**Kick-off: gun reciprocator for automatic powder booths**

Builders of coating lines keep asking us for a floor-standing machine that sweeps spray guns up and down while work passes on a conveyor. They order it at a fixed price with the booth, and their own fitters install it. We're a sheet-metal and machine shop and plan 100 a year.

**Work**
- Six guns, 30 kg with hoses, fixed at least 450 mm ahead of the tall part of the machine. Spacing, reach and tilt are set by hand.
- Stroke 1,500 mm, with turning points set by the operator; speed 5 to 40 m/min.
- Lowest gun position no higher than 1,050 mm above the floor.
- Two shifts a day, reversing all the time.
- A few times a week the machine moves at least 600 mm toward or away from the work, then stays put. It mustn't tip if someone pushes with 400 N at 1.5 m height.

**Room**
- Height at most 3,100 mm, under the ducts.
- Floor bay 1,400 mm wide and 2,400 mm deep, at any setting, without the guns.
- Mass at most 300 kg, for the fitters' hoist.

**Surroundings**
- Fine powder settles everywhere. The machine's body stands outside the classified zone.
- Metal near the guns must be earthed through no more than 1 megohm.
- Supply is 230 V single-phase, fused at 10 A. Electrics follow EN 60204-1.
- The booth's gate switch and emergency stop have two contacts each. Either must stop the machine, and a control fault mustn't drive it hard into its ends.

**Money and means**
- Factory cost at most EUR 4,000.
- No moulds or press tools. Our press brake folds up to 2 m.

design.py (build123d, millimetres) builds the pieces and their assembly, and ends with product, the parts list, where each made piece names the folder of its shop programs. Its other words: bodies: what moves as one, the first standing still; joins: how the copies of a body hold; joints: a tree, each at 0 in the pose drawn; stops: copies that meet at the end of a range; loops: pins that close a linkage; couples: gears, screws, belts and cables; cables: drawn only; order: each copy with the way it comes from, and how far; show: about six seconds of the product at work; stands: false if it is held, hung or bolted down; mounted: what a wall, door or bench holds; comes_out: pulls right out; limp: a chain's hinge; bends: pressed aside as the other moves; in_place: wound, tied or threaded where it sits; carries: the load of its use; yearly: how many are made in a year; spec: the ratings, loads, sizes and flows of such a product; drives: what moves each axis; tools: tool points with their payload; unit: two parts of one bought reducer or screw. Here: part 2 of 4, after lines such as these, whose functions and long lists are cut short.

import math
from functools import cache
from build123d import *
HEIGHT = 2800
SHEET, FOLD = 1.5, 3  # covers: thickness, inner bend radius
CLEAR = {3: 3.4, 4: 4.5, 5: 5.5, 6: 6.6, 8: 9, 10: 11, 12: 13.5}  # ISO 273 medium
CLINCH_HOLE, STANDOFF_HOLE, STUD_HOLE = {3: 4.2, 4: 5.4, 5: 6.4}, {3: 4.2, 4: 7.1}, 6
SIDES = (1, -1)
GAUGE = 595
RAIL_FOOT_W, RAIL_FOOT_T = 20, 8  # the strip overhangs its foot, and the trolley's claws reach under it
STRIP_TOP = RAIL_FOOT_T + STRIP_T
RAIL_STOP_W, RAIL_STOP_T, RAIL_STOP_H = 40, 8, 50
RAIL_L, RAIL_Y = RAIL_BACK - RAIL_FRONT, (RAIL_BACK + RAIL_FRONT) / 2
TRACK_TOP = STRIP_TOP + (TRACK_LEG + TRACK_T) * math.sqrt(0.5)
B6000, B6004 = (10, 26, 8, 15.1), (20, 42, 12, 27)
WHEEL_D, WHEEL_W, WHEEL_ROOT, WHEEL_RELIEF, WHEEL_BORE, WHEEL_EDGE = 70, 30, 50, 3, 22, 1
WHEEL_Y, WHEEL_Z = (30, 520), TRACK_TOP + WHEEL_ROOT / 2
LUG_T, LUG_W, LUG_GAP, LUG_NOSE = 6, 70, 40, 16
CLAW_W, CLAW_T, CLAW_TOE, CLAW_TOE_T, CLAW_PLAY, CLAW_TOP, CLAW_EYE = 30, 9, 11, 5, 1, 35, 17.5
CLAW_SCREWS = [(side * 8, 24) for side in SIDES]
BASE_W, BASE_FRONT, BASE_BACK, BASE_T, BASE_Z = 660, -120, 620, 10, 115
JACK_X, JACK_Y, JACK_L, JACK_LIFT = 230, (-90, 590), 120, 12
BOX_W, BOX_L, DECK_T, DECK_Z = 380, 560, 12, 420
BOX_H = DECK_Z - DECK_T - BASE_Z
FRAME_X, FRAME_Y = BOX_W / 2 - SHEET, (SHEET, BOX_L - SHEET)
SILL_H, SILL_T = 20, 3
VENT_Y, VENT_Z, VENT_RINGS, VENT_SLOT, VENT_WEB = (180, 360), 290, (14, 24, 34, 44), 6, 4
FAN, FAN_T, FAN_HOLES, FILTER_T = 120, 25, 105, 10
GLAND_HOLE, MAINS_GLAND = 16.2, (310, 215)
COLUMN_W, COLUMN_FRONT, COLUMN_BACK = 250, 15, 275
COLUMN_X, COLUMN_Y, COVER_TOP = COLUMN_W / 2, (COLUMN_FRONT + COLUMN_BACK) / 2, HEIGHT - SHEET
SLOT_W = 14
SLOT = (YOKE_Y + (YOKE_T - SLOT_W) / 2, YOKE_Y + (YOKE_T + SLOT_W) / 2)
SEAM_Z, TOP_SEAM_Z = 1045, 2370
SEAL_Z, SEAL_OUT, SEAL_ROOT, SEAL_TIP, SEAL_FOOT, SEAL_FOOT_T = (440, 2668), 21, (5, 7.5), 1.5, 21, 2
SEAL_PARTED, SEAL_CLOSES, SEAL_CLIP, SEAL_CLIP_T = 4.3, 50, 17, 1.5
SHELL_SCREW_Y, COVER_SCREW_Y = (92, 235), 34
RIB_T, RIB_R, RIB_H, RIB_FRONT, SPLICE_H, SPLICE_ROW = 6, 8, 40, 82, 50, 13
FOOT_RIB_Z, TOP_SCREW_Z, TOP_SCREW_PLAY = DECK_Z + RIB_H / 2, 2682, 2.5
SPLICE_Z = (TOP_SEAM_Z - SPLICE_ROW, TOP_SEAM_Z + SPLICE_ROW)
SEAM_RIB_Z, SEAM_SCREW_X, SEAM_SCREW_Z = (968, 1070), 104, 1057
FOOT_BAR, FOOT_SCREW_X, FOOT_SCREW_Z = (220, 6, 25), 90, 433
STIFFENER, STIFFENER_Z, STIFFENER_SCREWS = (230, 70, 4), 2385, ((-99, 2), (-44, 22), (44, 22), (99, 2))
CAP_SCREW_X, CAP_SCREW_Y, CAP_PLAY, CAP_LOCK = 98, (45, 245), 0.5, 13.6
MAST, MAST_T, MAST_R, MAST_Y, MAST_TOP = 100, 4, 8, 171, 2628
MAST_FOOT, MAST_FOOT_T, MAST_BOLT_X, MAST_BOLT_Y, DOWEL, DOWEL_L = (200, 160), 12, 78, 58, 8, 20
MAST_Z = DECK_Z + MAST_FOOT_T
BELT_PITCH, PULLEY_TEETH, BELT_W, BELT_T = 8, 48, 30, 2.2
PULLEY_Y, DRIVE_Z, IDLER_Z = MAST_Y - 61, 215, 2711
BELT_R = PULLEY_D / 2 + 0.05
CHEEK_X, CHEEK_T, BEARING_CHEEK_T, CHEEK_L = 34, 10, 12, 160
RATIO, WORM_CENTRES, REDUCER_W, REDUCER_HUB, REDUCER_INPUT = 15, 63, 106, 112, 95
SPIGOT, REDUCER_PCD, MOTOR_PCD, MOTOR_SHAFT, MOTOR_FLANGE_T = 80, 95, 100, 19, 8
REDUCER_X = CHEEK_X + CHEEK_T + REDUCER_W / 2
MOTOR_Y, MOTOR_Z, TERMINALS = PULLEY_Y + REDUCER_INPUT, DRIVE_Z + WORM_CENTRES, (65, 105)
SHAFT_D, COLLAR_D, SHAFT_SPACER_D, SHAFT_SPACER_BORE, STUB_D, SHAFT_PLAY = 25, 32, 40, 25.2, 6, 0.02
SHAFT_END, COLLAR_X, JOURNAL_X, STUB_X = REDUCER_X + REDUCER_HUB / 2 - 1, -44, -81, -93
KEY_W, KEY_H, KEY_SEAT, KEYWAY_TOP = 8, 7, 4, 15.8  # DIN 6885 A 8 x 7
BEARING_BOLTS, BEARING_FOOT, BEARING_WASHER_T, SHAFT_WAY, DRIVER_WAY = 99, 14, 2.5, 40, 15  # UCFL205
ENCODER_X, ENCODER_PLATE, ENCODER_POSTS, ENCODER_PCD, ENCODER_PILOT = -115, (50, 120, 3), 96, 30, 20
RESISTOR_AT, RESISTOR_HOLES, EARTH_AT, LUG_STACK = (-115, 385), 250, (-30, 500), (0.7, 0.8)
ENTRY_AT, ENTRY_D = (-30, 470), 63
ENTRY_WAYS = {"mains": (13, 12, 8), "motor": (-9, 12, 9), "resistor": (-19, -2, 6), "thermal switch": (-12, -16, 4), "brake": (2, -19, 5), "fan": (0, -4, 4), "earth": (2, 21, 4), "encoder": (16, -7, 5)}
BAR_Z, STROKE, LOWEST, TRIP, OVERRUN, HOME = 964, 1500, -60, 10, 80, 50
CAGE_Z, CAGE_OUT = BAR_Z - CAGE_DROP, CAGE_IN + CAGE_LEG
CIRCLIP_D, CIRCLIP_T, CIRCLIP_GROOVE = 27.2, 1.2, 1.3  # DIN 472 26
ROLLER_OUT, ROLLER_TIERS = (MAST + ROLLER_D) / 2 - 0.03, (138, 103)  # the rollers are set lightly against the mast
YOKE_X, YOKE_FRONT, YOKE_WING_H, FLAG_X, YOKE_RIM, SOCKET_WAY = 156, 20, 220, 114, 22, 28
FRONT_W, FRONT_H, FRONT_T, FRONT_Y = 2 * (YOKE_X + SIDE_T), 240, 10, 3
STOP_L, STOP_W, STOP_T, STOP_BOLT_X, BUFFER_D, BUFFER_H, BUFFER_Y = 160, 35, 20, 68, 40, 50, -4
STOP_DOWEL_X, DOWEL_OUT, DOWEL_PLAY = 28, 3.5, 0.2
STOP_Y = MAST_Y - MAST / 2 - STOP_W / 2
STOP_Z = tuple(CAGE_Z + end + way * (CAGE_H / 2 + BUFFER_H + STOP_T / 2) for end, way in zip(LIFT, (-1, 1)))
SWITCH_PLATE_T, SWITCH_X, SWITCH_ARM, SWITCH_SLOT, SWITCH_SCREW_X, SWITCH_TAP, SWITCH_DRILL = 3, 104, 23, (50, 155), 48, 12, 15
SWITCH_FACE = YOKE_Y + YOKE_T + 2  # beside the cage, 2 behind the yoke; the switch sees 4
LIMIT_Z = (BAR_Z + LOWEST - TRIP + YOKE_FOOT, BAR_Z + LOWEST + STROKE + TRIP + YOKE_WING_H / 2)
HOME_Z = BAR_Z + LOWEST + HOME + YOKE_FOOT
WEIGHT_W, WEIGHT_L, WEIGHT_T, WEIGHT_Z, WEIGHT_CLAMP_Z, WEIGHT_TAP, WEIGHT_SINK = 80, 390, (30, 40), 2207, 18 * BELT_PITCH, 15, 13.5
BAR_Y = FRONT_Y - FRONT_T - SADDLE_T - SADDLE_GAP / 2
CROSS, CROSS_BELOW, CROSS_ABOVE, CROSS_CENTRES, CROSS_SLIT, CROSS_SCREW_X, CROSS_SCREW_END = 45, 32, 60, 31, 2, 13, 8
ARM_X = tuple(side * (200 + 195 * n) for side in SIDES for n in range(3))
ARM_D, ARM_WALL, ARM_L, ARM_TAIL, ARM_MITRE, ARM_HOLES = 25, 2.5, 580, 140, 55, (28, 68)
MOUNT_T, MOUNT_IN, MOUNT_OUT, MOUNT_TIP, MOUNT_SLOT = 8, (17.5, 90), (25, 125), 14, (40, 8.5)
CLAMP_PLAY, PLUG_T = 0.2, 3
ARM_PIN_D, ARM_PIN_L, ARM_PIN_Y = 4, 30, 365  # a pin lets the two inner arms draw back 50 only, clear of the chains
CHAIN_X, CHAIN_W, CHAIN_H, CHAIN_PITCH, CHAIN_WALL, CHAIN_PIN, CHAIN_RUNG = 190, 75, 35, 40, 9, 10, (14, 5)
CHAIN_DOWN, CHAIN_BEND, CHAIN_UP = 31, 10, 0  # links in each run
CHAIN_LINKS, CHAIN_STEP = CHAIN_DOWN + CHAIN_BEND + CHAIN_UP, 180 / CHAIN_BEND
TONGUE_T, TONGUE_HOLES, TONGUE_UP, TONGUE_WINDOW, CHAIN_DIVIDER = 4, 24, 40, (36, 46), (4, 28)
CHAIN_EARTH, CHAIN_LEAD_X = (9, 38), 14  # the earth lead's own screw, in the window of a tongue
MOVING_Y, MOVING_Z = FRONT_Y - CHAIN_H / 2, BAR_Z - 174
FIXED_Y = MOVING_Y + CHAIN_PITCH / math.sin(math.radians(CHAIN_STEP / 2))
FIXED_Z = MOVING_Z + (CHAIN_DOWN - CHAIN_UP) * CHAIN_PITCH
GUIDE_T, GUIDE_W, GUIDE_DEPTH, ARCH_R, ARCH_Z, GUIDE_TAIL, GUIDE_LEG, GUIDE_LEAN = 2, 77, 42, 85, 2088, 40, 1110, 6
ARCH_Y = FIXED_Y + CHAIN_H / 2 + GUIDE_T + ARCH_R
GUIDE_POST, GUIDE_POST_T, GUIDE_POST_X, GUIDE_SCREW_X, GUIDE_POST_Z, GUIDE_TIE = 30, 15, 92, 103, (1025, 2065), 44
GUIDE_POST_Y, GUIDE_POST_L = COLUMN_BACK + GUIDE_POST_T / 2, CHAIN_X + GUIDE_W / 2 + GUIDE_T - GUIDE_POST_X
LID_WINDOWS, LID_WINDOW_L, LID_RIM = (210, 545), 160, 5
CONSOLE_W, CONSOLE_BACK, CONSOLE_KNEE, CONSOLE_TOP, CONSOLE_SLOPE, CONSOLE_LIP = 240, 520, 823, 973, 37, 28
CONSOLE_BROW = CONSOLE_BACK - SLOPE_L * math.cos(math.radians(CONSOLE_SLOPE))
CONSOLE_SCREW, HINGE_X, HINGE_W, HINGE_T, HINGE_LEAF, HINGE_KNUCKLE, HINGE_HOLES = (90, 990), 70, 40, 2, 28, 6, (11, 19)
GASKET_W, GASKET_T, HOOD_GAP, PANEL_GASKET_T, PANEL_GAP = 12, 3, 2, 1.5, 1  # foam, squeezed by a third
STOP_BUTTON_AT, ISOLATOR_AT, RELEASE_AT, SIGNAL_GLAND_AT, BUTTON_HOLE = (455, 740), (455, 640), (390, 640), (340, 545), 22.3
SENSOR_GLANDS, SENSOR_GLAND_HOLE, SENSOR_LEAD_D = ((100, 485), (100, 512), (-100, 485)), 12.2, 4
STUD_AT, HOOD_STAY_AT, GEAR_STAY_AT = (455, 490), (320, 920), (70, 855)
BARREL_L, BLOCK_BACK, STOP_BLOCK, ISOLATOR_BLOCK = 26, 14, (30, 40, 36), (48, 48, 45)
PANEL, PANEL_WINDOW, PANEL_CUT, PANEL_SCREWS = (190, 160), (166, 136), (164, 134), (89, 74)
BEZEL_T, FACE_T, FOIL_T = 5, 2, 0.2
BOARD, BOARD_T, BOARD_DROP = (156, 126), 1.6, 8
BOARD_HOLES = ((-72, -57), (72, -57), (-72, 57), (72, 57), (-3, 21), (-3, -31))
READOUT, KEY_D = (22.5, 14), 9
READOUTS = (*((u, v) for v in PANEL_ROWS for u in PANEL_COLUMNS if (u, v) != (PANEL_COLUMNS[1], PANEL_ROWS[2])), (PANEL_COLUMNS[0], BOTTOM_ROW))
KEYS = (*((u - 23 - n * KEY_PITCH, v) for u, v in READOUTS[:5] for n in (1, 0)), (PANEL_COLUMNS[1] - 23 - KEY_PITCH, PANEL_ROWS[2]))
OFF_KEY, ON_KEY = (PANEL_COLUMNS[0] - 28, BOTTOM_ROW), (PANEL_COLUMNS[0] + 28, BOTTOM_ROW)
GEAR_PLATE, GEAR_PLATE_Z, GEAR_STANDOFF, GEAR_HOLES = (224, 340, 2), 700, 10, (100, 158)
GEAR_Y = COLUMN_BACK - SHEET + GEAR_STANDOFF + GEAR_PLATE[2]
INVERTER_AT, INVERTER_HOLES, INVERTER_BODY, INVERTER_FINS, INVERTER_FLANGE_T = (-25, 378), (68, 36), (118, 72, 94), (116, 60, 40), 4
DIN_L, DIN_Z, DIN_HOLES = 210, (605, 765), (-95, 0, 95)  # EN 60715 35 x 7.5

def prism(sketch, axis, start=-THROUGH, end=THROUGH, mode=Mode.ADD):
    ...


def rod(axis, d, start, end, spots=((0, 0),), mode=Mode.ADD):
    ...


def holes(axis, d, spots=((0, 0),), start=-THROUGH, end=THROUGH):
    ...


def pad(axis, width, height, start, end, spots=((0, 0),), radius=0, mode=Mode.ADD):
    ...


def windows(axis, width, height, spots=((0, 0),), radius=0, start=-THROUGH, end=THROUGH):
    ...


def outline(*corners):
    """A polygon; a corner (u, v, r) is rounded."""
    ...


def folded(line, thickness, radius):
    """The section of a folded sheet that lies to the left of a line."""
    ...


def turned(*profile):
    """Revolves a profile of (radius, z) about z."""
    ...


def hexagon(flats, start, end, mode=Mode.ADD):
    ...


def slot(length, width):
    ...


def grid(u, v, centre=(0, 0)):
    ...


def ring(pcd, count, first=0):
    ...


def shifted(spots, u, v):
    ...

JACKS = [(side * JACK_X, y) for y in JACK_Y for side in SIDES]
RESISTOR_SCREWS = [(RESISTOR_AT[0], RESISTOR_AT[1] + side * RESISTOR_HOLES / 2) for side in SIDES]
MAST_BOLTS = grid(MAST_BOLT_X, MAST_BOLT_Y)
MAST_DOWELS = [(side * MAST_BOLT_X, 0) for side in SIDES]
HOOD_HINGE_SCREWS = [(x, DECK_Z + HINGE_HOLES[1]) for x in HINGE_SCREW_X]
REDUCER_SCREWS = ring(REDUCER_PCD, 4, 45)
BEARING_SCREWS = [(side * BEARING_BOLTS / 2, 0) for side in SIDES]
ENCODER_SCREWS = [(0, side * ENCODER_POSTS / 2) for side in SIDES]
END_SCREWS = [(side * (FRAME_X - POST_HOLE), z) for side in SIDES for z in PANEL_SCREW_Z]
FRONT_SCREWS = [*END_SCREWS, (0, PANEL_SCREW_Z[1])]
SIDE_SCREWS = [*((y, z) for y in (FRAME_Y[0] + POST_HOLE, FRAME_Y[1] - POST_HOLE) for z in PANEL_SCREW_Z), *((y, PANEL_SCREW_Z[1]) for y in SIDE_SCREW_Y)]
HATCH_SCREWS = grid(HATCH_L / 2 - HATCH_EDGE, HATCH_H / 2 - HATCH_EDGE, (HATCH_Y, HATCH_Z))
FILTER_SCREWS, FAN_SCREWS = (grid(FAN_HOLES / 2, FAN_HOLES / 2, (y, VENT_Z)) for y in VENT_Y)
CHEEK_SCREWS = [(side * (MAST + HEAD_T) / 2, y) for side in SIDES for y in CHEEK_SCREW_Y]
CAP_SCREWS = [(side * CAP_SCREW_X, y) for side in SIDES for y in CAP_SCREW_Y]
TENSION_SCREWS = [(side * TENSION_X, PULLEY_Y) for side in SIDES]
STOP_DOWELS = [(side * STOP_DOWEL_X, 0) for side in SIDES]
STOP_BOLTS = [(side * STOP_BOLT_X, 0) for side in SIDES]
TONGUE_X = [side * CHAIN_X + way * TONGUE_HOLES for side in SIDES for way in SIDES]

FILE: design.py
def make_gun_arm():
    with BuildPart() as arm:
        rod("y", ARM_D, -ARM_D, ARM_L)
        holes("y", ARM_D - 2 * ARM_WALL)
        split(bisect_by=Plane(origin=(0, 0, 0), z_dir=(0, math.cos(math.radians(ARM_MITRE)), -math.sin(math.radians(ARM_MITRE)))))
        holes("z", CLEAR[5], [(0, y) for y in ARM_HOLES], start=0)
        holes("z", ARM_PIN_D, [(0, ARM_PIN_Y)])
    return arm.part


def make_gun_mount():
    (narrow, inside), (wide, outside), start = MOUNT_IN, MOUNT_OUT, -22
    half = [(narrow / 2, inside, 2), (narrow / 2, start), (wide / 2, start - 8), (wide / 2, -outside / 2), (MOUNT_TIP / 2, -outside, 5)]
    with BuildPart() as mount:
        prism(outline(*half, *((-x, *rest) for x, *rest in half[::-1])), "z", -MOUNT_T / 2, MOUNT_T / 2)
        prism(Pos(0, -outside / 2) * Rot(0, 0, 90) * slot(*MOUNT_SLOT), "z", mode=Mode.SUBTRACT)  # takes the gun's M8 screw
        holes("z", 5, [(0, y) for y in ARM_HOLES])
    return mount.part


# Column covers

def shell_screws(*levels):
    return [(y, z) for z in levels for y in SHELL_SCREW_Y]


SEAM_SCREWS = [(side * SEAM_SCREW_X, SEAM_SCREW_Z) for side in SIDES]
CONSOLE_SCREWS = [(side * CONSOLE_SCREW[0], CONSOLE_SCREW[1]) for side in SIDES]
FOOT_SCREWS = [(side * FOOT_SCREW_X, FOOT_SCREW_Z) for side in SIDES]
GEAR_SCREWS = grid(*GEAR_HOLES, (0, GEAR_PLATE_Z))
LOWER_LEVELS, UPPER_LEVELS = (FOOT_RIB_Z, GUIDE_POST_Z[0]), (SEAM_SCREW_Z, GUIDE_POST_Z[1], SPLICE_Z[0])


def channel(half, back, front, thickness, radius):
    return folded([(half, front), (half, back), (-half, back), (-half, front)], thickness, radius)


def cover_blank(height):
    prism(channel(-COLUMN_X, 0, SLOT[0] - COLUMN_FRONT, SHEET, FOLD), "z", 0, height)


def head_slots(places, origin):
    """Slots for the screws in the top plate's legs, which take up the scatter of the mast's height."""
    for y in places:
        prism(Pos(y - origin, TOP_SCREW_Z - TOP_SEAM_Z) * Rot(0, 0, 90) * slot(CLEAR[5] + 2 * TOP_SCREW_PLAY, CLEAR[5]), "x", mode=Mode.SUBTRACT)


def make_front_cover():
    with BuildPart() as cover:
        cover_blank(TOP_SEAM_Z - DECK_Z)
        holes("y", CLEAR[5], shifted(FOOT_SCREWS, 0, DECK_Z))
    return cover.part


def make_top_cover():
    with BuildPart() as cover:
        cover_blank(HEIGHT - TOP_SEAM_Z)
        holes("y", CLEAR[5], shifted(STIFFENER_SCREWS, 0, TOP_SEAM_Z - STIFFENER_Z))
        head_slots([COVER_SCREW_Y], COLUMN_FRONT)
    return cover.part


def make_cover_stiffener():
    with BuildPart() as strip:
        pad("y", *STIFFENER[:2], 0, STIFFENER[2], radius=4)
        holes("y", 5, STIFFENER_SCREWS)
    return strip.part


def make_foot_bar():
    with BuildPart() as bar:
        pad("y", FOOT_BAR[0], FOOT_BAR[2], 0, FOOT_BAR[1], [(0, FOOT_BAR[2] / 2)])
        holes("y", 5, shifted(FOOT_SCREWS, 0, DECK_Z))
    return bar.part


def shell_blank(bottom, top, levels, post_z=None):
    prism(channel(COLUMN_X, 0, SLOT[1] - COLUMN_BACK, SHEET, FOLD), "z", 0, top - bottom)
    holes("x", CLEAR[5], shifted(shell_screws(*levels), COLUMN_BACK, bottom))
    if post_z:
        holes("y", CLEAR[6], [(side * GUIDE_SCREW_X, post_z - bottom) for side in SIDES])


def make_lower_shell():
    with BuildPart() as shell:
        shell_blank(DECK_Z, SEAM_Z, LOWER_LEVELS, GUIDE_POST_Z[0])
        holes("y", CLEAR[5], shifted(CONSOLE_SCREWS, 0, DECK_Z))
        holes("y", STANDOFF_HOLE[4], shifted(GEAR_SCREWS, 0, DECK_Z))
        holes("y", SENSOR_GLAND_HOLE, shifted(SENSOR_GLANDS, 0, DECK_Z))
    return shell.part


def make_upper_shell():
    with BuildPart() as shell:
        shell_blank(SEAM_Z, TOP_SEAM_Z, UPPER_LEVELS, GUIDE_POST_Z[1])
        holes("y", CLEAR[5], shifted(SEAM_SCREWS, 0, SEAM_Z))
    return shell.part


def make_top_shell():
    with BuildPart() as shell:
        shell_blank(TOP_SEAM_Z, HEIGHT, SPLICE_Z[1:])
        head_slots(SHELL_SCREW_Y, COLUMN_BACK)
    return shell.part


def rib_blank(bottom, top, posts=True):
    prism(channel(COLUMN_X - SHEET, -SHEET, RIB_FRONT - COLUMN_BACK, RIB_T, RIB_R), "z", bottom, top)
    if posts:
        holes("y", 6, [(side * GUIDE_SCREW_X, 0) for side in SIDES])


def make_splice_rib():
    with BuildPart() as rib:
        rib_blank(-SPLICE_H / 2, SPLICE_H / 2, posts=False)
        holes("x", 5, shifted(shell_screws(*SPLICE_Z), COLUMN_BACK, TOP_SEAM_Z))
    return rib.part


def make_cover_rib():
    with BuildPart() as rib:
        rib_blank(-RIB_H / 2, RIB_H / 2)
        holes("x", 5, shifted(shell_screws(0), COLUMN_BACK, 0))
    return rib.part


def make_seam_rib():
    level = GUIDE_POST_Z[0]
    with BuildPart() as rib:
        rib_blank(SEAM_RIB_Z[0] - level, SEAM_RIB_Z[1] - level)
        holes("x", 5, shifted(shell_screws(level, SEAM_SCREW_Z), COLUMN_BACK, level))
        holes("y", 5, shifted(SEAM_SCREWS + CONSOLE_SCREWS, 0, level))
    return rib.part


def make_cap():
    """Lies inside the covers. Its hexagon holes lock the heads of the tension screws, which turn from above once it is off."""
    inset = 2 * (SHEET + CAP_PLAY)
    with BuildPart() as cap:
        pad("z", COLUMN_W - inset, COLUMN_BACK - COLUMN_FRONT - inset, 0, SHEET, radius=FOLD)
        holes("z", CLEAR[5], shifted(CAP_SCREWS, 0, COLUMN_Y))
        holes("z", 15, shifted(CHEEK_SCREWS, 0, COLUMN_Y))
        with BuildSketch(mode=Mode.PRIVATE) as locks:
            with Locations(*shifted(TENSION_SCREWS, 0, COLUMN_Y)):
                RegularPolygon(CAP_LOCK / 2, 6, major_radius=False)
        prism(locks.sketch, "z", mode=Mode.SUBTRACT)
    return cap.part


def slot_seal(way):
    """Two lips, each clipped on a cover's edge, meet over each slot, and the yoke parts them as it passes. About the yoke's middle; way turns the strip end for end."""
    (inner, outer), parted = SEAL_ROOT, YOKE_WING_H / 2 + 2
    levels = [(SEAL_Z[0] - BAR_Z, 0), (-parted - SEAL_CLOSES, 0), (-parted, SEAL_PARTED), (parted, SEAL_PARTED), (parted + SEAL_CLOSES, 0), (SEAL_Z[1] - BAR_Z, 0)]
    back = -SHEET - SEAL_CLIP_T
    clip = [(SEAL_FOOT_T, outer), (SEAL_FOOT_T, SEAL_FOOT), (0, SEAL_FOOT), (0, SLOT_W / 2), (-SHEET, SLOT_W / 2), (-SHEET, SEAL_CLIP), (back, SEAL_CLIP), (back, inner)]
    with BuildPart() as seal:
        loft([Pos(0, 0, way * z) * outline((0, inner), (SEAL_OUT, tip), (SEAL_OUT, tip + SEAL_TIP), *clip) for z, tip in levels], ruled=True)
    return seal.part


# Hose guides, about the centre of the arch

def leg_point(radius, along):
    lean = math.radians(GUIDE_LEAN)
    return radius * math.cos(lean) - along * math.sin(lean), -radius * math.sin(lean) - along * math.cos(lean)


def cane(inner, outer):
    """A band that rises in front, arches over and leans back in to the column."""
    with BuildSketch() as band:
        with BuildLine():
            for radius in (inner, outer):
                Line((-radius, -GUIDE_TAIL), (-radius, 0))
                ThreePointArc((-radius, 0), (0, radius), leg_point(radius, 0))
                Line(leg_point(radius, 0), leg_point(radius, GUIDE_LEG))
            Line((-inner, -GUIDE_TAIL), (-outer, -GUIDE_TAIL))
            Line(leg_point(inner, GUIDE_LEG), leg_point(outer, GUIDE_LEG))
        make_face()
    return band.sketch


GUIDE_POSTS = shifted([(GUIDE_POST_Y, z) for z in GUIDE_POST_Z], ARCH_Y, ARCH_Z)


def make_guide_cheek():
    (y, low), (_, high), half, faces = *GUIDE_POSTS, GUIDE_TIE / 2, (-GUIDE_T / 2, GUIDE_T / 2)
    with BuildPart() as cheek:
        prism(cane(ARCH_R, ARCH_R + GUIDE_DEPTH), "x", *faces)
        pad("x", 2 * ARCH_R + 10, GUIDE_TIE, *faces, [(0, high)])
        prism(outline((y - GUIDE_POST_T, low - half, 8), (0, low - half), (0, low + half), (y - GUIDE_POST_T, low + half, 8)), "x", *faces)
        windows("x", GUIDE_POST_T + 0.4, GUIDE_POST + 0.4, GUIDE_POSTS)
    return cheek.part


def make_guide_floor():
    with BuildPart() as floor:
        prism(cane(ARCH_R, ARCH_R + GUIDE_T), "x", -GUIDE_W / 2, GUIDE_W / 2)
        holes("y", CLEAR[5], shifted([*((side * TONGUE_HOLES, TONGUE_UP) for side in SIDES), CHAIN_EARTH], 0, ARCH_Z - FIXED_Z), end=-ARCH_R + 1)
    return floor.part


def make_guide_lid():
    with BuildPart() as lid:
        pad("y", GUIDE_W, GUIDE_LEG, -GUIDE_T, 0, [(0, -GUIDE_LEG / 2)])
        windows("y", GUIDE_W - 2 * LID_RIM, LID_WINDOW_L, [(0, -z) for z in LID_WINDOWS], 3)
    return lid.part


def make_guide_post():
    with BuildPart() as post:
        pad("x", GUIDE_POST_T, GUIDE_POST, 0, GUIDE_POST_L)
        holes("y", CLEAR[6], [(GUIDE_SCREW_X - GUIDE_POST_X, 0)])
    return post.part


# Console, about the foot of the column's back

def console_spots(*spots):
    return shifted(spots, COLUMN_BACK, DECK_Z)


def console_side():
    (back, knee), (brow, top) = console_spots((CONSOLE_BACK, CONSOLE_KNEE), (CONSOLE_BROW, CONSOLE_TOP))
    prism(outline((HOOD_GAP, HOOD_GAP), (back, HOOD_GAP), (back, knee, FOLD), (brow, top, FOLD), (HOOD_GAP, top)), "x", -SHEET / 2, SHEET / 2)


def make_console_side():
    with BuildPart() as side:
        console_side()
    return side.part


def make_switch_side():
    with BuildPart() as side:
        console_side()
        holes("x", BUTTON_HOLE, console_spots(STOP_BUTTON_AT, ISOLATOR_AT, RELEASE_AT))
        holes("x", GLAND_HOLE, console_spots(SIGNAL_GLAND_AT))
        holes("x", STUD_HOLE, console_spots(STUD_AT, HOOD_STAY_AT))
    return side.part


SLOPE_WAY = (0, math.sin(math.radians(CONSOLE_SLOPE)), math.cos(math.radians(CONSOLE_SLOPE)))
SLOPE_PLANE = Plane(((0, (CONSOLE_BACK + CONSOLE_BROW) / 2 - COLUMN_BACK, (CONSOLE_KNEE + CONSOLE_TOP) / 2 - DECK_Z)), x_dir=(-1, 0, 0), z_dir=SLOPE_WAY).offset(SHEET)
BEZEL_SCREWS = grid(*PANEL_SCREWS)


def make_console_body():
    lip = COLUMN_BACK + HOOD_GAP
    line = console_spots((lip, CONSOLE_TOP + CONSOLE_LIP), (lip, CONSOLE_TOP), (CONSOLE_BROW, CONSOLE_TOP), (CONSOLE_BACK, CONSOLE_KNEE), (CONSOLE_BACK, DECK_Z + HOOD_GAP))
    with BuildPart() as body:
        prism(folded(line, SHEET, FOLD), "x", -CONSOLE_W / 2, CONSOLE_W / 2)
        holes("y", CLEAR[5], shifted(CONSOLE_SCREWS, 0, DECK_Z), end=HOOD_GAP + 2 * SHEET)
        holes("y", CLINCH_HOLE[5], shifted(HOOD_HINGE_SCREWS, 0, DECK_Z))
        with BuildSketch(SLOPE_PLANE):
            RectangleRounded(*PANEL_CUT, 3)
            with Locations(*BEZEL_SCREWS):
                Circle(CLINCH_HOLE[3] / 2)
        extrude(amount=-SHEET, mode=Mode.SUBTRACT)
    return body.part


def make_face_plate():
    with BuildPart() as plate:
        pad("z", *PANEL, 0, FACE_T, radius=5)
        windows("z", READOUT[0] + 1, READOUT[1] + 1, READOUTS, 0.5)
        holes("z", KEY_D + 1, [*KEYS, OFF_KEY, ON_KEY])
        holes("z", STANDOFF_HOLE[3], BOARD_HOLES)
        holes("z", CLEAR[3], BEZEL_SCREWS)
    return plate.part


def make_bezel():
    with BuildPart() as bezel:
        pad("z", *PANEL, 0, BEZEL_T, radius=5)
        windows("z", *PANEL_WINDOW, radius=4)
        holes("z", CLEAR[3], BEZEL_SCREWS)
    return bezel.part


def make_control_board():
    with BuildPart() as board:
        pad("z", *BOARD, 0, BOARD_T)
        holes("z", 3.2, BOARD_HOLES)
    return board.part


DIN_SCREWS = [(x, z) for z in DIN_Z for x in DIN_HOLES]


def make_gear_plate():
    with BuildPart() as plate:
        pad("y", *GEAR_PLATE[:2], -GEAR_PLATE[2], 0, radius=5)
        holes("y", CLEAR[4], shifted(GEAR_SCREWS, 0, GEAR_PLATE_Z))
        holes("y", CLINCH_HOLE[4], shifted(DIN_SCREWS, 0, GEAR_PLATE_Z))
        holes("y", STUD_HOLE, shifted([GEAR_STAY_AT], 0, GEAR_PLATE_Z))
    return plate.part


# Standard parts

HEX = {3: 5.5, 4: 7, 5: 8, 6: 10, 8: 13, 10: 16, 12: 18, 16: 24}
SOCKET = {3: 2.5, 4: 3, 5: 4, 6: 5, 8: 6, 10: 8, 12: 10}


def shank(d, length):
    return (0, -length), (d / 2 - 0.4, -length), (d / 2, 0.4 - length), (d / 2, 0)


@cache
def cap_screw(d, length):
    head = {3: 5.5, 4: 7, 5: 8.5, 6: 10, 8: 13, 10: 16, 12: 18}[d] / 2
    with BuildPart() as screw:
        turned(*shank(d, length), (head, 0), (head, 0.9 * d), (head - 0.1 * d, d), (0, d))
        hexagon(SOCKET[d], 0.45 * d, d, Mode.SUBTRACT)
    return screw.part


@cache
def button_screw(d, length):
    head, high, key = {3: (5.7, 1.65, 2), 4: (7.6, 2.2, 2.5), 5: (9.5, 2.75, 3), 6: (10.5, 3.3, 4), 8: (14, 4.4, 5)}[d]
    with BuildPart() as screw:
        with BuildSketch(Plane.XZ):
            with BuildLine():
                Polyline((0.22 * head, high), (0, high), *shank(d, length), (head / 2, 0), (head / 2, 0.15 * high))
                RadiusArc((head / 2, 0.15 * high), (0.22 * head, high), -0.55 * head)
            make_face()
        revolve(axis=Axis.Z)
        hexagon(key, 0.4 * high, high, Mode.SUBTRACT)
    return screw.part


FLANGES = {5: (11.8, 1), 6: (13.6, 1.2)}


@cache
def flange_screw(d, length):
    (flange, rim), (high, key) = FLANGES[d], {5: (2.75, 3), 6: (3.3, 4)}[d]
    with BuildPart() as screw:  # the ribs under its flange, which lock it and cut through the paint, are left out
        with BuildSketch(Plane.XZ):
            with BuildLine():
                Polyline((0.42 * d, high), (0, high), *shank(d, length), (flange / 2, 0), (flange / 2, rim), (0.85 * d, rim))
                RadiusArc((0.85 * d, rim), (0.42 * d, high), -d)
            make_face()
        revolve(axis=Axis.Z)
        hexagon(key, 0.4 * high, high, Mode.SUBTRACT)
    return screw.part


@cache
def hex_bolt(d, length):
    with BuildPart() as bolt:
        turned(*shank(d, length), (0, 0))
        hexagon(HEX[d], 0, {6: 4, 8: 5.3, 10: 6.4, 12: 7.5}[d])
    return bolt.part


@cache
def sunk_screw(d, length):
    with BuildPart() as screw:
        turned(*shank(d, length)[:3], (d / 2, -0.62 * d), (1.12 * d, 0), (0, 0))
        hexagon(SOCKET[d] - 1, -0.44 * d, 0, Mode.SUBTRACT)
    return screw.part


@cache
def set_screw(d, length):
    with BuildPart() as screw:
        turned(*shank(d, length), (0, 0))
        hexagon(d / 2, -0.4 * length, 0, Mode.SUBTRACT)
    return screw.part


@cache
def nut(d, high, collar=0, flats=None):
    with BuildPart() as body:
        hexagon(flats or HEX[d], 0, high)
        if collar:
            rod("z", HEX[d] - 1, high, high + collar)
        holes("z", d)
    return body.part


def make_flange_nut():
    with BuildPart() as body:
        rod("z", FLANGES[5][0], 0, FLANGES[5][1])
        hexagon(HEX[5], 0, 5)
        holes("z", 5)
    return body.part


@cache
def bearing_ring(size, outer):
    bore, outside, width, inner = size
    seat, race, corner = (outside / 2, inner / 2 + 0.25, -0.3) if outer else (bore / 2, inner / 2, 0.3)
    with BuildPart() as bearing:
        turned((race, 0), (seat + corner, 0), (seat, abs(corner)), (seat, width - abs(corner)), (seat + corner, width), (race, width))
    return bearing.part


def make_circlip():
    with BuildPart() as clip:
        rod("z", CIRCLIP_D, 0, CIRCLIP_T)
        holes("z", 22.6)
        windows("z", 10, 5, [(12, 0)])
    return clip.part


@cache
def dowel(length):
    with BuildPart() as pin:
        rod("z", DOWEL, 0, length)
        chamfer(pin.edges().filter_by(GeomType.CIRCLE), 0.8)
    return pin.part


@cache
def clinch_nut(d):
    hole, (outside, high) = CLINCH_HOLE[d], {3: (6.3, 1.5), 4: (7.9, 2), 5: (8.7, 2)}[d]
    with BuildPart() as body:
        turned((d / 2, -0.9), (hole / 2, -0.9), (hole / 2, 0), (outside / 2, 0), (outside / 2, high), (d / 2, high))
    return body.part


@cache
def clinch_stud():
    with BuildPart() as stud:
        turned((0, 0), (3, 0), (3, 15.4), (2.4, 16), (0, 16))
    return stud.part


@cache
def shaft_key(length, width=KEY_W, height=KEY_H):
    with BuildPart() as key:
        prism(Rot(0, 0, 90) * slot(length, width), "x", 0, height)
    return key.part


@cache
def ring_lug(d):
    with BuildPart() as lug:
        rod("z", 2 * d, 0, LUG_STACK[1])
        pad("z", 4, 12, 0, LUG_STACK[1], [(0, -6)])
        rod("y", 5.6, -19, -9, [(0, 3)])
        holes("y", 4, [(0, 3)], end=-12)
        holes("z", d + 0.4)
    return lug.part


@cache
def tube_plug(outside, wall):
    bore = outside / 2 - wall
    ribs = [corner for z in (-12, -8, -4) for corner in ((bore - 1, z), (bore + 0.3, z + 2), (bore - 1, z + 2.5))]
    with BuildPart() as plug:
        turned((0, 0), (bore - 2.5, 0), (bore - 2.5, -12), *ribs, (bore - 1, 0), (outside / 2, 0), (outside / 2, PLUG_T, 2), (0, PLUG_T))
    return plug.part


@cache
def gland(d, cable):
    flats, neck, dome, high = {12: (15, 6, 8.4, 22), 16: (19, 7.6, 10.6, 25)}[d]
    with BuildPart() as body:
        turned((0, -8), (d / 2, -8), (d / 2, 0), (neck, 3.5), (neck, 5.5), (dome, 5.5), (dome, high - 6), (neck, high), (0, high))
        hexagon(flats, 0, 3.5)
        holes("z", cable + 0.2)
    return body.part


def make_cable_entry():
    """Each lead is pushed through its own spot of the membrane."""
    r = ENTRY_D / 2
    with BuildPart() as entry:
        turned((0, -1), (r - 2.5, -1), (r - 2.5, -DECK_T - 2), (r, -DECK_T - 2), (r, 0), (r + 3, 0), (r + 3, 3), (0, 3))
        for u, v, d in ENTRY_WAYS.values():
            holes("z", d, [(u, v)])
    return entry.part


def tape(axis, first, last):
    """A frame of foam tape under the hood's edges. The deck's and the shell's press on each other along the shell's foot."""
    width, middle = CONSOLE_W + 4, [(0, (first + last) / 2)]
    with BuildPart() as foam:
        pad(axis, width, last - first, 0, GASKET_T, middle)
        windows(axis, width - 2 * GASKET_W, last - first - 2 * GASKET_W, middle)
    return foam.part


def make_deck_gasket():
    return tape("z", HOOD_GAP, CONSOLE_BACK + SHEET + 1 - COLUMN_BACK)


def make_shell_gasket():
    return tape("y", 0, CONSOLE_TOP + GASKET_W - 1 - DECK_Z)


def make_panel_gasket():
    with BuildPart() as foam:
        pad("z", *PANEL, 0, PANEL_GASKET_T, radius=5)
        windows("z", PANEL[0] - 2 * GASKET_W, PANEL[1] - 2 * GASKET_W)
        holes("z", CLEAR[3], BEZEL_SCREWS)
    return foam.part


def make_hood_hinge():
    """About the foot of the hood's back. Both leaves are drawn as one, since the hood is screwed shut in use"""
    pin, faces = HINGE_KNUCKLE / 2 + 1, (-HINGE_W / 2, HINGE_W / 2)
    with BuildPart() as hinge:
        rod("x", HINGE_KNUCKLE, *faces, [(pin, pin)])
        pad("x", HINGE_T, HINGE_LEAF - pin, *faces, [(HINGE_T / 2, (HINGE_LEAF + pin) / 2)])
        pad("x", HINGE_LEAF - pin, HINGE_T, *faces, [((HINGE_LEAF + pin) / 2, HINGE_T / 2)])
        for axis in "yz":
            holes(axis, CLEAR[5], [(side * HINGE_HOLES[0], HINGE_HOLES[1]) for side in SIDES])
    return hinge.part


def make_arm_pin():
    with BuildPart() as pin:
        rod("z", ARM_PIN_D, -ARM_PIN_L / 2, ARM_PIN_L / 2)
        chamfer(pin.edges().filter_by(GeomType.CIRCLE), 0.4)
        holes("z", ARM_PIN_D - 1.6)
    return pin.part


def make_cable_clip():
    with BuildPart() as clip:
        pad("z", 18, 18, 0, 1.5, radius=2)
        pad("x", 10, 12, -2.5, 2.5, [(0, 7.5)])
        windows("x", 7, 9, [(0, 7.5)], 2)
    return clip.part


# Bought units

def make_jack_screw():
    with BuildPart() as knob:
        rod("z", 54, 7, 18)
        holes("z", 30, ring(58, 4, 45))
        fillet(knob.edges().filter_by(Axis.Z).filter_by(lambda e: math.hypot(e.center().X, e.center().Y) > 26.9 and min(abs(e.center().X), abs(e.center().Y)) > 1), 3)
        turned(*shank(10, JACK_L), (9, 0), (11, 7), (0, 7))
    return knob.part


MOTOR_SCREWS = ring(MOTOR_PCD, 4, 45)


def make_reducer_case():
    """About the middle of the output; the worm lies along y."""
    half, worm = REDUCER_W / 2, [(0, WORM_CENTRES)]
    with BuildPart() as case:
        rod("x", 130, 4 - half, half - 4)
        rod("x", 112, -half, half)
        rod("x", SPIGOT, -half - 3, half + 3)
        rod("y", 62, -72, REDUCER_INPUT, worm)
        pad("z", 98, 144, -72, -64, radius=5)
        pad("z", 98, 120, 94, 102, radius=5)
        pad("x", 10, 166, -45, 45, [(y, 15) for y in (-50, -25, 0, 25)])
        rod("y", 120, REDUCER_INPUT - MOTOR_FLANGE_T, REDUCER_INPUT, worm)
        holes("x", 116, start=-32, end=32)
        holes("x", 40.2)
        holes("y", 40, worm, -50, 50)
        holes("y", 30.2, worm, -62)
        holes("y", SPIGOT + 0.1, worm, REDUCER_INPUT - 3.5)
        holes("y", CLEAR[6], shifted(MOTOR_SCREWS, 0, -WORM_CENTRES), REDUCER_INPUT - MOTOR_FLANGE_T)
        holes("x", 8, REDUCER_SCREWS, end=14 - half)
    return case.part


def make_reducer_output():
    with BuildPart() as wheel:
        rod("z", 40, -REDUCER_HUB / 2, REDUCER_HUB / 2)
        turned((15, -10), (46, -10), (43.5, -3), (43.5, 3), (46, 10), (15, 10))
        holes("z", SHAFT_D)
        windows("z", KEYWAY_TOP, KEY_W, [(KEYWAY_TOP / 2, 0)])
    return wheel.part


def make_reducer_worm():
    with BuildPart() as worm:
        rod("y", 30, -60, REDUCER_INPUT - 4)
        for y in (-49.9, *range(-22, 19, 10), 45.9):
            rod("y", 38, y, y + 4)
        holes("y", MOTOR_SHAFT, start=REDUCER_INPUT - 44)
        windows("y", 12.3, 6, [(6.15, 0)], start=REDUCER_INPUT - 44)
    return worm.part


def make_motor():
    """From the flange's face along y: stator frame, terminal box, and the cowl over brake and fan."""
    with BuildPart() as motor:
        rod("y", SPIGOT, -3, 0)
        rod("y", 120, 0, 14)
        rod("y", 134, 14, 190)
        with BuildSketch(mode=Mode.PRIVATE) as fins:
            with PolarLocations(71, 24):
                Rectangle(14, 3)
        prism(fins.sketch, "y", 26, 186)
        rod("y", 156, 190, 300)
        chamfer(motor.edges().filter_by(GeomType.CIRCLE).group_by(Axis.Y)[-1], 10)
        pad("x", 92, 92, -122, -55, [(85, 0)], 8)
        rod("x", 20, -140, -122, [(y, 0) for y in TERMINALS])
        rod("x", 8, -130, -70, [(215, 0)])  # hand release of the brake
        holes("y", 76, start=35, end=165)
        holes("y", 20.2, end=290)
        holes("y", 120, start=225, end=240)
        holes("y", 140, start=262, end=294)
        holes("y", 9, ring(60, 10) + ring(100, 16), start=294)
        holes("y", 6, MOTOR_SCREWS, end=12)
    return motor.part


def make_motor_rotor():
    with BuildPart() as rotor:
        rod("y", MOTOR_SHAFT - SHAFT_PLAY, -40, 0)
        rod("y", 20, 0, 286)
        rod("y", 75, 45, 155)
        rod("y", 110, 228, 237)  # brake disc
        rod("y", 130, 266, 269)  # fan
        prism(Pos(-20, 0) * slot(32, 6), "x", MOTOR_SHAFT / 2 - 3.5, MOTOR_SHAFT, Mode.SUBTRACT)
    return rotor.part


def make_bearing_housing():
    with BuildPart() as housing:
        with BuildSketch(mode=Mode.PRIVATE) as oval:
            Circle(34)
            with Locations(*BEARING_SCREWS):
                Circle(15.5)
            Polygon((-55.3, -14.4), (-12.7, -31.5), (12.7, -31.5), (55.3, -14.4), (55.3, 14.4), (12.7, 31.5), (-12.7, 31.5), (-55.3, 14.4), align=None)
        prism(oval.sketch, "x", -BEARING_FOOT, 0)
        rod("x", 66, -27, 0)
        holes("x", 34.2)
        holes("x", 16, BEARING_SCREWS)
    return housing.part


def make_bearing_insert():
    with BuildPart() as insert:
        turned((SHAFT_D / 2, 0), (17, 0), (17, 35), (SHAFT_D / 2 + 1, 35), (SHAFT_D / 2, 34))
        holes("x", 6, [(0, 4)], start=0)
    return insert.part


COUPLING_SCREWS = (4.5, 20.5)


def make_coupling():
    with BuildPart() as coupling:
        rod("z", 19, 0, 25)
        for z in (9, 12, 15):
            rod("z", 19, z, z + 1, mode=Mode.SUBTRACT)
        rod("z", 12, 0, 25)
        holes("z", STUB_D)
        holes("x", 4, [(0, z) for z in COUPLING_SCREWS], start=0)
    return coupling.part

def make_encoder():
    with BuildPart() as encoder:
        rod("x", 38, -35, 0)
        rod("x", ENCODER_PILOT, 0, 5)
        rod("y", 10, 0, 26, [(-26, 0)])
        holes("x", STUB_D + 0.1, start=-22)
        holes("x", 3, ring(ENCODER_PCD, 3), start=-7)
    return encoder.part


def make_encoder_shaft():
    with BuildPart() as shaft:
        rod("z", STUB_D, -20, 18)
    return shaft.part


def make_belt():
    with BuildPart() as belt:  # an open length whose ends meet between the carriage's clamps; drawn endless and without teeth
        for radius, mode in ((BELT_R + BELT_T, Mode.ADD), (BELT_R, Mode.SUBTRACT)):
            prism(Rot(0, 0, 90) * slot(IDLER_Z - DRIVE_Z + 2 * radius, 2 * radius), "x", -BELT_W / 2, BELT_W / 2, mode)
    return belt.part


def make_buffer():
    with BuildPart() as buffer:
        turned(*shank(8, 18), (BUFFER_D / 2, 0), (BUFFER_D / 2, BUFFER_H, 4), (0, BUFFER_H))
    return buffer.part


def make_limit_switch():
    with BuildPart() as switch:
        rod("z", 12, 0, 40)
        rod("z", 8, 40, 45)
    return switch.part


def make_resistor():
    with BuildPart() as resistor:
        pad("z", 60, RESISTOR_HOLES - 25, 0, 30)
        windows("y", 3, 6, [(x, 30) for x in range(-24, 25, 8)])
        pad("z", 40, RESISTOR_HOLES + 18, 0, 2)
        holes("z", CLEAR[5], shifted(RESISTOR_SCREWS, *RESISTOR_AT))
    return resistor.part


def make_fan():
    with BuildPart() as fan:
        pad("x", FAN, FAN, 0, FAN_T, radius=6)
        holes("x", FAN - 6)
        rod("x", 44, 1, FAN_T)
        with BuildSketch(mode=Mode.PRIVATE) as struts:
            with PolarLocations(39, 4, 45):
                Rectangle(40, 4)
        prism(struts.sketch, "x", FAN_T - 3, FAN_T)
        with BuildSketch(mode=Mode.PRIVATE) as blades:
            with PolarLocations(0, 7):
                Polygon((20, -7), (52, -12), (52, 16), (20, 7), align=None)
        prism(blades.sketch, "x", 10, 12)
        holes("x", CLEAR[4], grid(FAN_HOLES / 2, FAN_HOLES / 2))
    return fan.part


def make_vent_filter():
    with BuildPart() as cassette:  # the mat is drawn as a grille
        pad("x", FAN, FAN, 0, FILTER_T, radius=6)
        windows("x", 96, 8, [(0, z) for z in range(-45, 46, 10)])
        holes("x", CLEAR[4], grid(FAN_HOLES / 2, FAN_HOLES / 2))
    return cassette.part


def chain_plates(z, end, inner):
    """Half of each side plate, round about the pin at z and running to end: the inner halves bear the pins, the outer ones the eyes."""
    outside, wall = CHAIN_W / 2, CHAIN_WALL / 2
    for side in SIDES:
        start, stop = (outside - CHAIN_WALL, outside - wall - 0.2) if inner else (outside - wall, outside)
        rod("x", CHAIN_H, side * start, side * stop, [(0, z)])
        pad("x", CHAIN_H, abs(end - z), side * start, side * stop, [(0, (z + end) / 2)])
        if inner:
            rod("x", CHAIN_PIN, side * stop, side * outside, [(0, z)])
    if not inner:
        holes("x", CHAIN_PIN + 0.3, [(0, z)])


def chain_web(z, eyes):
    for side in SIDES:
        pad("x", CHAIN_H, CHAIN_RUNG[0], side * (CHAIN_W / 2 - CHAIN_WALL), side * CHAIN_W / 2, [(0, z)])
    holes("x", CHAIN_H + 0.6, [(0, eye) for eye in eyes])


def make_chain_link():
    middle = -CHAIN_PITCH / 2
    with BuildPart() as link:
        chain_web(middle, (0, -CHAIN_PITCH))
        chain_plates(0, middle, False)
        chain_plates(-CHAIN_PITCH, middle, True)
        pad("x", CHAIN_RUNG[1], CHAIN_RUNG[0], CHAIN_WALL - CHAIN_W / 2, CHAIN_W / 2 - CHAIN_WALL, [(side * (CHAIN_H - CHAIN_RUNG[1]) / 2, middle) for side in SIDES])
        pad("y", *CHAIN_DIVIDER, CHAIN_RUNG[1] - CHAIN_H / 2, CHAIN_H / 2 - CHAIN_RUNG[1], [(0, middle)])
    return link.part


def chain_end(inner):
    with BuildPart() as end:
        chain_web(CHAIN_PITCH / 2, (0,))
        chain_plates(0, CHAIN_PITCH / 2, inner)
        pad("y", CHAIN_W, TONGUE_UP - 10, CHAIN_H / 2 - TONGUE_T, CHAIN_H / 2, [(0, TONGUE_UP - 3)])
        windows("y", *TONGUE_WINDOW, [(0, TONGUE_WINDOW[1] / 2)])
        holes("y", CLEAR[5], [(side * TONGUE_HOLES, TONGUE_UP) for side in SIDES])
    return end.part


def make_inverter():
    """Its flange is sealed on the deck; the fins hang through into the drive box."""
    (length, width, high), (fin_l, fin_w, fin_h) = INVERTER_BODY, INVERTER_FINS
    with BuildPart() as inverter:
        pad("z", 2 * INVERTER_HOLES[0] + 14, 2 * INVERTER_HOLES[1] + 14, 0, INVERTER_FLANGE_T, radius=3)
        pad("z", length, width, INVERTER_FLANGE_T, high, radius=3)
        pad("z", 36, 40, high, high + 6, [(34, 8)], 3)
        pad("z", fin_l, fin_w, -fin_h, 0, radius=2)
        windows("z", fin_l, 4, [(0, y) for y in range(-24, 25, 8)], start=-fin_h, end=-6)
        holes("z", CLEAR[4], grid(*INVERTER_HOLES))
    return inverter.part


def make_din_rail():
    with BuildPart() as rail:
        prism(folded([(6.5, 17.5), (6.5, 13.5), (0, 13.5), (0, -13.5), (6.5, -13.5), (6.5, -17.5)], 1, 0.5), "x", -DIN_L / 2, DIN_L / 2)
        holes("y", CLEAR[4], [(x, 0) for x in DIN_HOLES])
    return rail.part


@cache
def din_device(width, height, depth, poles):
    """A housing with its clip for the top-hat rail, a raised front and two rows of screw terminals."""
    with BuildPart() as device:
        pad("y", width, height, 3.5, 0.7 * depth)
        pad("y", width, 45, 0.7 * depth, depth)
        windows("x", 1.1, 35.1, [(6.95, 0)])
        windows("x", 14, 33, [(0, 0)])
        holes("y", 4, [((n - (poles - 1) / 2) * width / poles, side * (height / 2 - 8)) for n in range(poles) for side in SIDES], start=0.7 * depth - 6)
    return device.part


BARREL = ((0, -BARREL_L), (10, -BARREL_L), (10, -BLOCK_BACK), (11, -BLOCK_BACK), (11, 0))


def make_stop_button():
    with BuildPart() as button:
        turned(*BARREL, (15, 0), (15, 10), (9, 10), (9, 17), (20, 17), (20, 28, 8), (0, 30))
    return button.part


def make_isolator_knob():
    with BuildPart() as knob:
        turned(*BARREL, (24, 0), (24, 6), (16, 8), (16, 14), (0, 14))
        pad("z", 10, 40, 14, 30, radius=4)
    return knob.part


def make_release_button():
    with BuildPart() as button:
        turned(*BARREL, (15, 0), (15, 10, 2), (11, 10), (11, 8), (0, 8))
    return button.part


def contact_block(high, wide, deep):
    """Clips on the barrel of its button or knob from behind the panel."""
    with BuildPart() as block:
        pad("z", high, wide, -BLOCK_BACK - deep, -BLOCK_BACK, radius=3)
        holes("z", 20, start=-BARREL_L)
    return block.part


def make_foil():
    with BuildPart() as foil:
        pad("z", *PANEL, 0, FOIL_T, radius=5)
        holes("z", CLEAR[3], BEZEL_SCREWS)
    return foil.part


def make_readout():
    with BuildPart() as readout:
        pad("z", *READOUT, 0, BOARD_DROP)
        for u in (-7.3, 0, 7.3):
            windows("z", 3, 0.8, [(u, v) for v in (-4.3, 0, 4.3)], start=BOARD_DROP - 0.2)
            windows("z", 0.8, 3.2, grid(2.1, 2.15, (u, 0)), start=BOARD_DROP - 0.2)
    return readout.part


@cache
def make_key():
    with BuildPart() as key:
        pad("z", 6, 6, 0, 4)
        rod("z", KEY_D, 4, BOARD_DROP)
    return key.part


def make_board_plug():
    with BuildPart() as plug:
        pad("z", 16.6, 7.3, 0, 9)
        pad("z", 15.6, 11, 9, 18, [(0, 1.5)])
        holes("z", 2.4, [((n - 1.5) * 3.81, 0) for n in range(4)], start=12)
    return plug.part


def make_signal_plug():
    with BuildPart() as plug:
        turned((0, -25), (5, -25), (9, -14), (9, -6), (12, -6), (12, 18), (8, 18), (8, 25), (0, 25))
    return plug.part


def make_mains_plug():
    with BuildPart() as plug:
        turned((0, -30), (7, -30), (18, -8), (18, 18), (0, 18))
        rod("z", 4.8, 18, 37, [(side * 9.5, 0) for side in SIDES])
    return plug.part


# Places

PLUS_X, MINUS_X, PLUS_Y, MINUS_Y, UP, DOWN = (1, 0, 0), (-1, 0, 0), (0, 1, 0), (0, -1, 0), (0, 0, 1), (0, 0, -1)
FLIP = Rot(180, 0, 0)


def aim(x, y, z, way):
    """A place whose z points along way; its x points up where it can."""
    return Location(Plane((x, y, z), x_dir=PLUS_X if way[2] else UP, z_dir=way))


def on_x(x, spots, way):
    return [aim(x, y, z, (way, 0, 0)) for y, z in spots]


def on_y(y, spots, way):
    return [aim(x, y, z, (0, way, 0)) for x, z in spots]


def on_z(z, spots, way=1):
    return [aim(x, y, z, (0, 0, way)) for x, y in spots]


def both_sides(x, spots):
    return on_x(x, spots, 1) + on_x(-x, spots, -1)


def both_ends(frames, distance):
    """In each frame, the two places at that distance from its middle that look outward."""
    return [frame * turn * Pos(0, 0, distance) for frame in frames for turn in (Pos(), FLIP)]


def within(frames, *places):
    return [frame * place for frame in frames for place in places]


def link_angle(link, shift=0):
    """How far a chain link has turned from hanging straight down, with the carriage 2 x shift pitches higher."""
    return CHAIN_STEP * min(max(link - CHAIN_DOWN + shift + 0.5, 0), CHAIN_BEND)


def link_bend(link, shift=0):
    return link_angle(link, shift) - link_angle(link - 1, shift)


CHAIN_PINS = [(FIXED_Y, FIXED_Z)]
for turn in (math.radians(link_angle(n)) for n in range(CHAIN_LINKS)):
    CHAIN_PINS.append((CHAIN_PINS[-1][0] - CHAIN_PITCH * math.sin(turn), CHAIN_PINS[-1][1] - CHAIN_PITCH * math.cos(turn)))

RAILS = [Pos(side * GAUGE / 2, RAIL_Y, 0) for side in SIDES]
WHEELS = [aim(side * GAUGE / 2, y, WHEEL_Z, (side, 0, 0)) for y in WHEEL_Y for side in SIDES]
LUGS = [Pos(side * (GAUGE + way * (LUG_GAP + LUG_T)) / 2, y, WHEEL_Z) for y in WHEEL_Y for way in SIDES for side in SIDES]
CLAWS = [Pos(side * (GAUGE / 2 - LUG_GAP / 2 - LUG_T), WHEEL_Y[1], WHEEL_Z) * Rot(0, 0, 90 - side * 90) for side in SIDES]
DRIVE, IDLER = aim(0, PULLEY_Y, DRIVE_Z, PLUS_X), aim(0, PULLEY_Y, IDLER_Z, PLUS_X)
MOTOR = Pos(REDUCER_X, MOTOR_Y, MOTOR_Z)
CAGE = Pos(0, MAST_Y, CAGE_Z)
ROLLER_FACES = [(face, tier * ROLLER_TIERS[abs(face[0])]) for face in (MINUS_Y, PLUS_Y, PLUS_X, MINUS_X) for tier in SIDES]
ROLLERS = [CAGE * aim(face[0] * ROLLER_OUT, face[1] * ROLLER_OUT, z, PLUS_Y if face[0] else PLUS_X) for face, z in ROLLER_FACES]
STOPS = [Pos(0, STOP_Y, STOP_Z[0]), Pos(0, STOP_Y, STOP_Z[1]) * Rot(0, 180, 0)]
SWITCH_Y = -STOP_W / 2 - SWITCH_PLATE_T
SENSORS = [aim(x, SWITCH_FACE, z, PLUS_Y) for x, z in ((SWITCH_X, LIMIT_Z[0]), (-SWITCH_X, LIMIT_Z[1]), (SWITCH_X, HOME_Z))]
WEIGHT_ENDS = [Pos(0, MAST_Y, WEIGHT_Z) * flip * Pos(0, 0, WEIGHT_L / 2) * Rot(0, 0, turn) for flip in (Pos(), Rot(0, 180, 0)) for turn in (180, 0)]
CARRIAGE = Pos(0, 0, BAR_Z)
CROSSES = [Pos(x, BAR_Y, BAR_Z) for x in ARM_X]
ARMS = within(CROSSES, Pos(0, ARM_TAIL - ARM_L, CROSS_CENTRES))
MOUNT_LIFT = math.sqrt((ARM_D / 2 - ARM_WALL) ** 2 - (MOUNT_IN[0] / 2) ** 2) - MOUNT_T / 2
GUIDES = [Pos(side * CHAIN_X, ARCH_Y, ARCH_Z) for side in SIDES]
CONSOLE = Pos(0, COLUMN_BACK, DECK_Z)
SLOPE = CONSOLE * Location(SLOPE_PLANE)
PANEL_SEAT = SLOPE * Pos(0, 0, PANEL_GAP)
BOARD_TOP = FACE_T - BOARD_DROP
HATCH_X, FRONT_STRAND = BOX_W / 2, PULLEY_Y - BELT_R
FRONT_FACE, BEARING_FACE = FRONT_Y - FRONT_T, -CHEEK_X - CHEEK_T - BEARING_FOOT
EARTH_POINTS = [Pos(*EARTH_AT, BASE_Z), aim(CONSOLE_W / 2 - SHEET, *STUD_AT, MINUS_X)]
TONGUES = [on_y(y - TONGUE_T, [(x, z + TONGUE_UP) for x in TONGUE_X], -1) for y, z in ((FIXED_Y + CHAIN_H / 2, FIXED_Z), (FRONT_Y, MOVING_Z))]
CHAIN_EARTHS = [aim(CHAIN_X + CHAIN_EARTH[0], y, z + CHAIN_EARTH[1], MINUS_Y) for y, z in ((FIXED_Y + CHAIN_H / 2, FIXED_Z), (FRONT_Y, MOVING_Z))]
STAYS = [aim(CONSOLE_W / 2 - SHEET, *HOOD_STAY_AT, MINUS_X), aim(GEAR_STAY_AT[0], GEAR_Y, GEAR_STAY_AT[1], PLUS_Y)]


def on_panel(height, spots, turn=Pos()):
    return [PANEL_SEAT * Pos(u, v, height) * turn for u, v in spots]


PLACES = {
    "Rail foot": RAILS,
    "Rail strip": within(RAILS, Pos(0, 0, RAIL_FOOT_T)),
    "Rail angle": within(RAILS, Pos(0, 0, TRACK_TOP) * Rot(90, 0, 0) * Rot(0, 0, -135)),
    "Rail stop": within(RAILS, *(Pos(0, side * (RAIL_L + RAIL_STOP_T) / 2, STRIP_TOP) for side in SIDES)),
    "Wheel lug": LUGS[:-2],
    "Claw lug": LUGS[-2:],
    "Rail claw": CLAWS,
    "Claw screw": within(CLAWS, *on_x(-CLAW_T, CLAW_SCREWS, -1)),
    "Wheel": WHEELS,
    "Wheel bearing outer": both_ends(WHEELS, WHEEL_W / 2 - B6000[2]),
    "Wheel bearing inner": both_ends(WHEELS, WHEEL_W / 2 - B6000[2]),
    "Wheel tube": within(WHEELS, Pos(0, 0, B6000[2] - WHEEL_W / 2)),
    "Wheel spacer": both_ends(WHEELS, WHEEL_W / 2),
    "Wheel bolt": within(WHEELS, FLIP * Pos(0, 0, LUG_GAP / 2 + LUG_T)),
    "Wheel nut": within(WHEELS, Pos(0, 0, LUG_GAP / 2 + LUG_T)),
    "Jack screw": on_z(JACK_LIFT + JACK_L, JACKS),
    "Corner post": [Pos(x, y, BASE_Z) * Rot(0, 0, 90 * n) for n, (x, y) in enumerate([(-FRAME_X, FRAME_Y[0]), (FRAME_X, FRAME_Y[0]), (FRAME_X, FRAME_Y[1]), (-FRAME_X, FRAME_Y[1])])],
    "Side bar": [Pos(side * FRAME_X, BOX_L / 2, BASE_Z + BOX_H) * Rot(0, 0, side * 90) for side in SIDES],
    "End sill": [Pos(0, y, z) for y, z in ((FRAME_Y[0], BASE_Z), (FRAME_Y[1] - SILL_T, BASE_Z), (FRAME_Y[1] - SILL_T, BASE_Z + BOX_H - SILL_H))],
    "Side sill": [Pos(side * FRAME_X, BOX_L / 2, BASE_Z) * Rot(0, 0, side * 90) for side in SIDES],
    "Dowel": on_z(DECK_Z - DOWEL_L / 2, shifted(MAST_DOWELS, 0, -MAST_Y)),
    "Panel screw": on_y(0, FRONT_SCREWS, -1) + on_y(BOX_L, END_SCREWS, 1) + both_sides(BOX_W / 2, SIDE_SCREWS),
    "Hatch nut": on_x(FRAME_X, HATCH_SCREWS, -1),
    "Hatch screw": on_x(HATCH_X + SHEET, HATCH_SCREWS, 1),
    "Fan screw": on_x(-BOX_W / 2, FAN_SCREWS, -1),
    "Fan nut": on_x(FILTER_T + FAN_T - FRAME_X, FAN_SCREWS, 1) + on_x(FILTER_T - FRAME_X, FILTER_SCREWS, 1),
    "Vent filter": [Pos(-FRAME_X, y, VENT_Z) for y in VENT_Y],
    "Filter screw": on_x(-BOX_W / 2, FILTER_SCREWS, -1),
    "Gland": on_x(HATCH_X + SHEET, [MAINS_GLAND], 1) + on_x(CONSOLE_W / 2, [SIGNAL_GLAND_AT], 1),
    "Gland nut": on_x(HATCH_X, [MAINS_GLAND], -1) + on_x(CONSOLE_W / 2 - SHEET, [SIGNAL_GLAND_AT], -1),
    "Sensor gland": on_y(COLUMN_BACK, SENSOR_GLANDS, 1),
    "Sensor gland nut": on_y(COLUMN_BACK - SHEET, SENSOR_GLANDS, -1),
    "Resistor screw": on_z(BASE_Z + 2, RESISTOR_SCREWS),
    "Earth lock washer": EARTH_POINTS,
    "Earth lug": within(EARTH_POINTS, Pos(0, 0, LUG_STACK[0])),
    "Motor bolt": within([MOTOR], *on_y(-MOTOR_FLANGE_T, MOTOR_SCREWS, -1)),
    "Reducer screw": on_x(CHEEK_X, shifted(REDUCER_SCREWS, -PULLEY_Y, -DRIVE_Z), -1),
    "Bearing washer": on_x(BEARING_FACE, shifted(BEARING_SCREWS, -PULLEY_Y, -DRIVE_Z), -1),
    "Bearing bolt": on_x(BEARING_FACE - BEARING_WASHER_T, shifted(BEARING_SCREWS, -PULLEY_Y, -DRIVE_Z), -1),
    "Encoder post": on_x(-CHEEK_X - CHEEK_T, shifted(ENCODER_SCREWS, -PULLEY_Y, -DRIVE_Z), -1),
    "Post screw": on_x(ENCODER_X, shifted(ENCODER_SCREWS, -PULLEY_Y, -DRIVE_Z), -1),
    "Encoder screw": on_x(ENCODER_X + ENCODER_PLATE[2], shifted(ring(ENCODER_PCD, 3), -PULLEY_Y, -DRIVE_Z), 1),
    "Coupling screw": [DRIVE * aim(STUB_D / 2 + 6, 0, JOURNAL_X - 27 + z, PLUS_X) for z in COUPLING_SCREWS],
    "Mast bolt": on_z(MAST_Z, shifted(MAST_BOLTS, 0, -MAST_Y)),
    "Stop bar": STOPS,
    "Stop strap": within(STOPS, Pos(0, STOP_W / 2 + MAST + STOP_T / 2, 0)),
    "Stop bolt": within(STOPS, *on_y(SWITCH_Y, STOP_BOLTS[:1], -1), *on_y(-STOP_W / 2, STOP_BOLTS[1:], -1)),
    "Stop dowel": within(STOPS, *on_y(STOP_W / 2 + DOWEL_OUT - DOWEL_L, STOP_DOWELS, 1)),
    "Buffer": within(STOPS, Pos(0, BUFFER_Y, STOP_T / 2)),
    "Switch plate": within(STOPS, Pos(0, -STOP_W / 2, 0)),
    "Switch screw": within(STOPS, aim(SWITCH_SCREW_X, SWITCH_Y, 0, MINUS_Y)),
    "Limit switch": SENSORS[:2],
    "Home switch": SENSORS[2:],
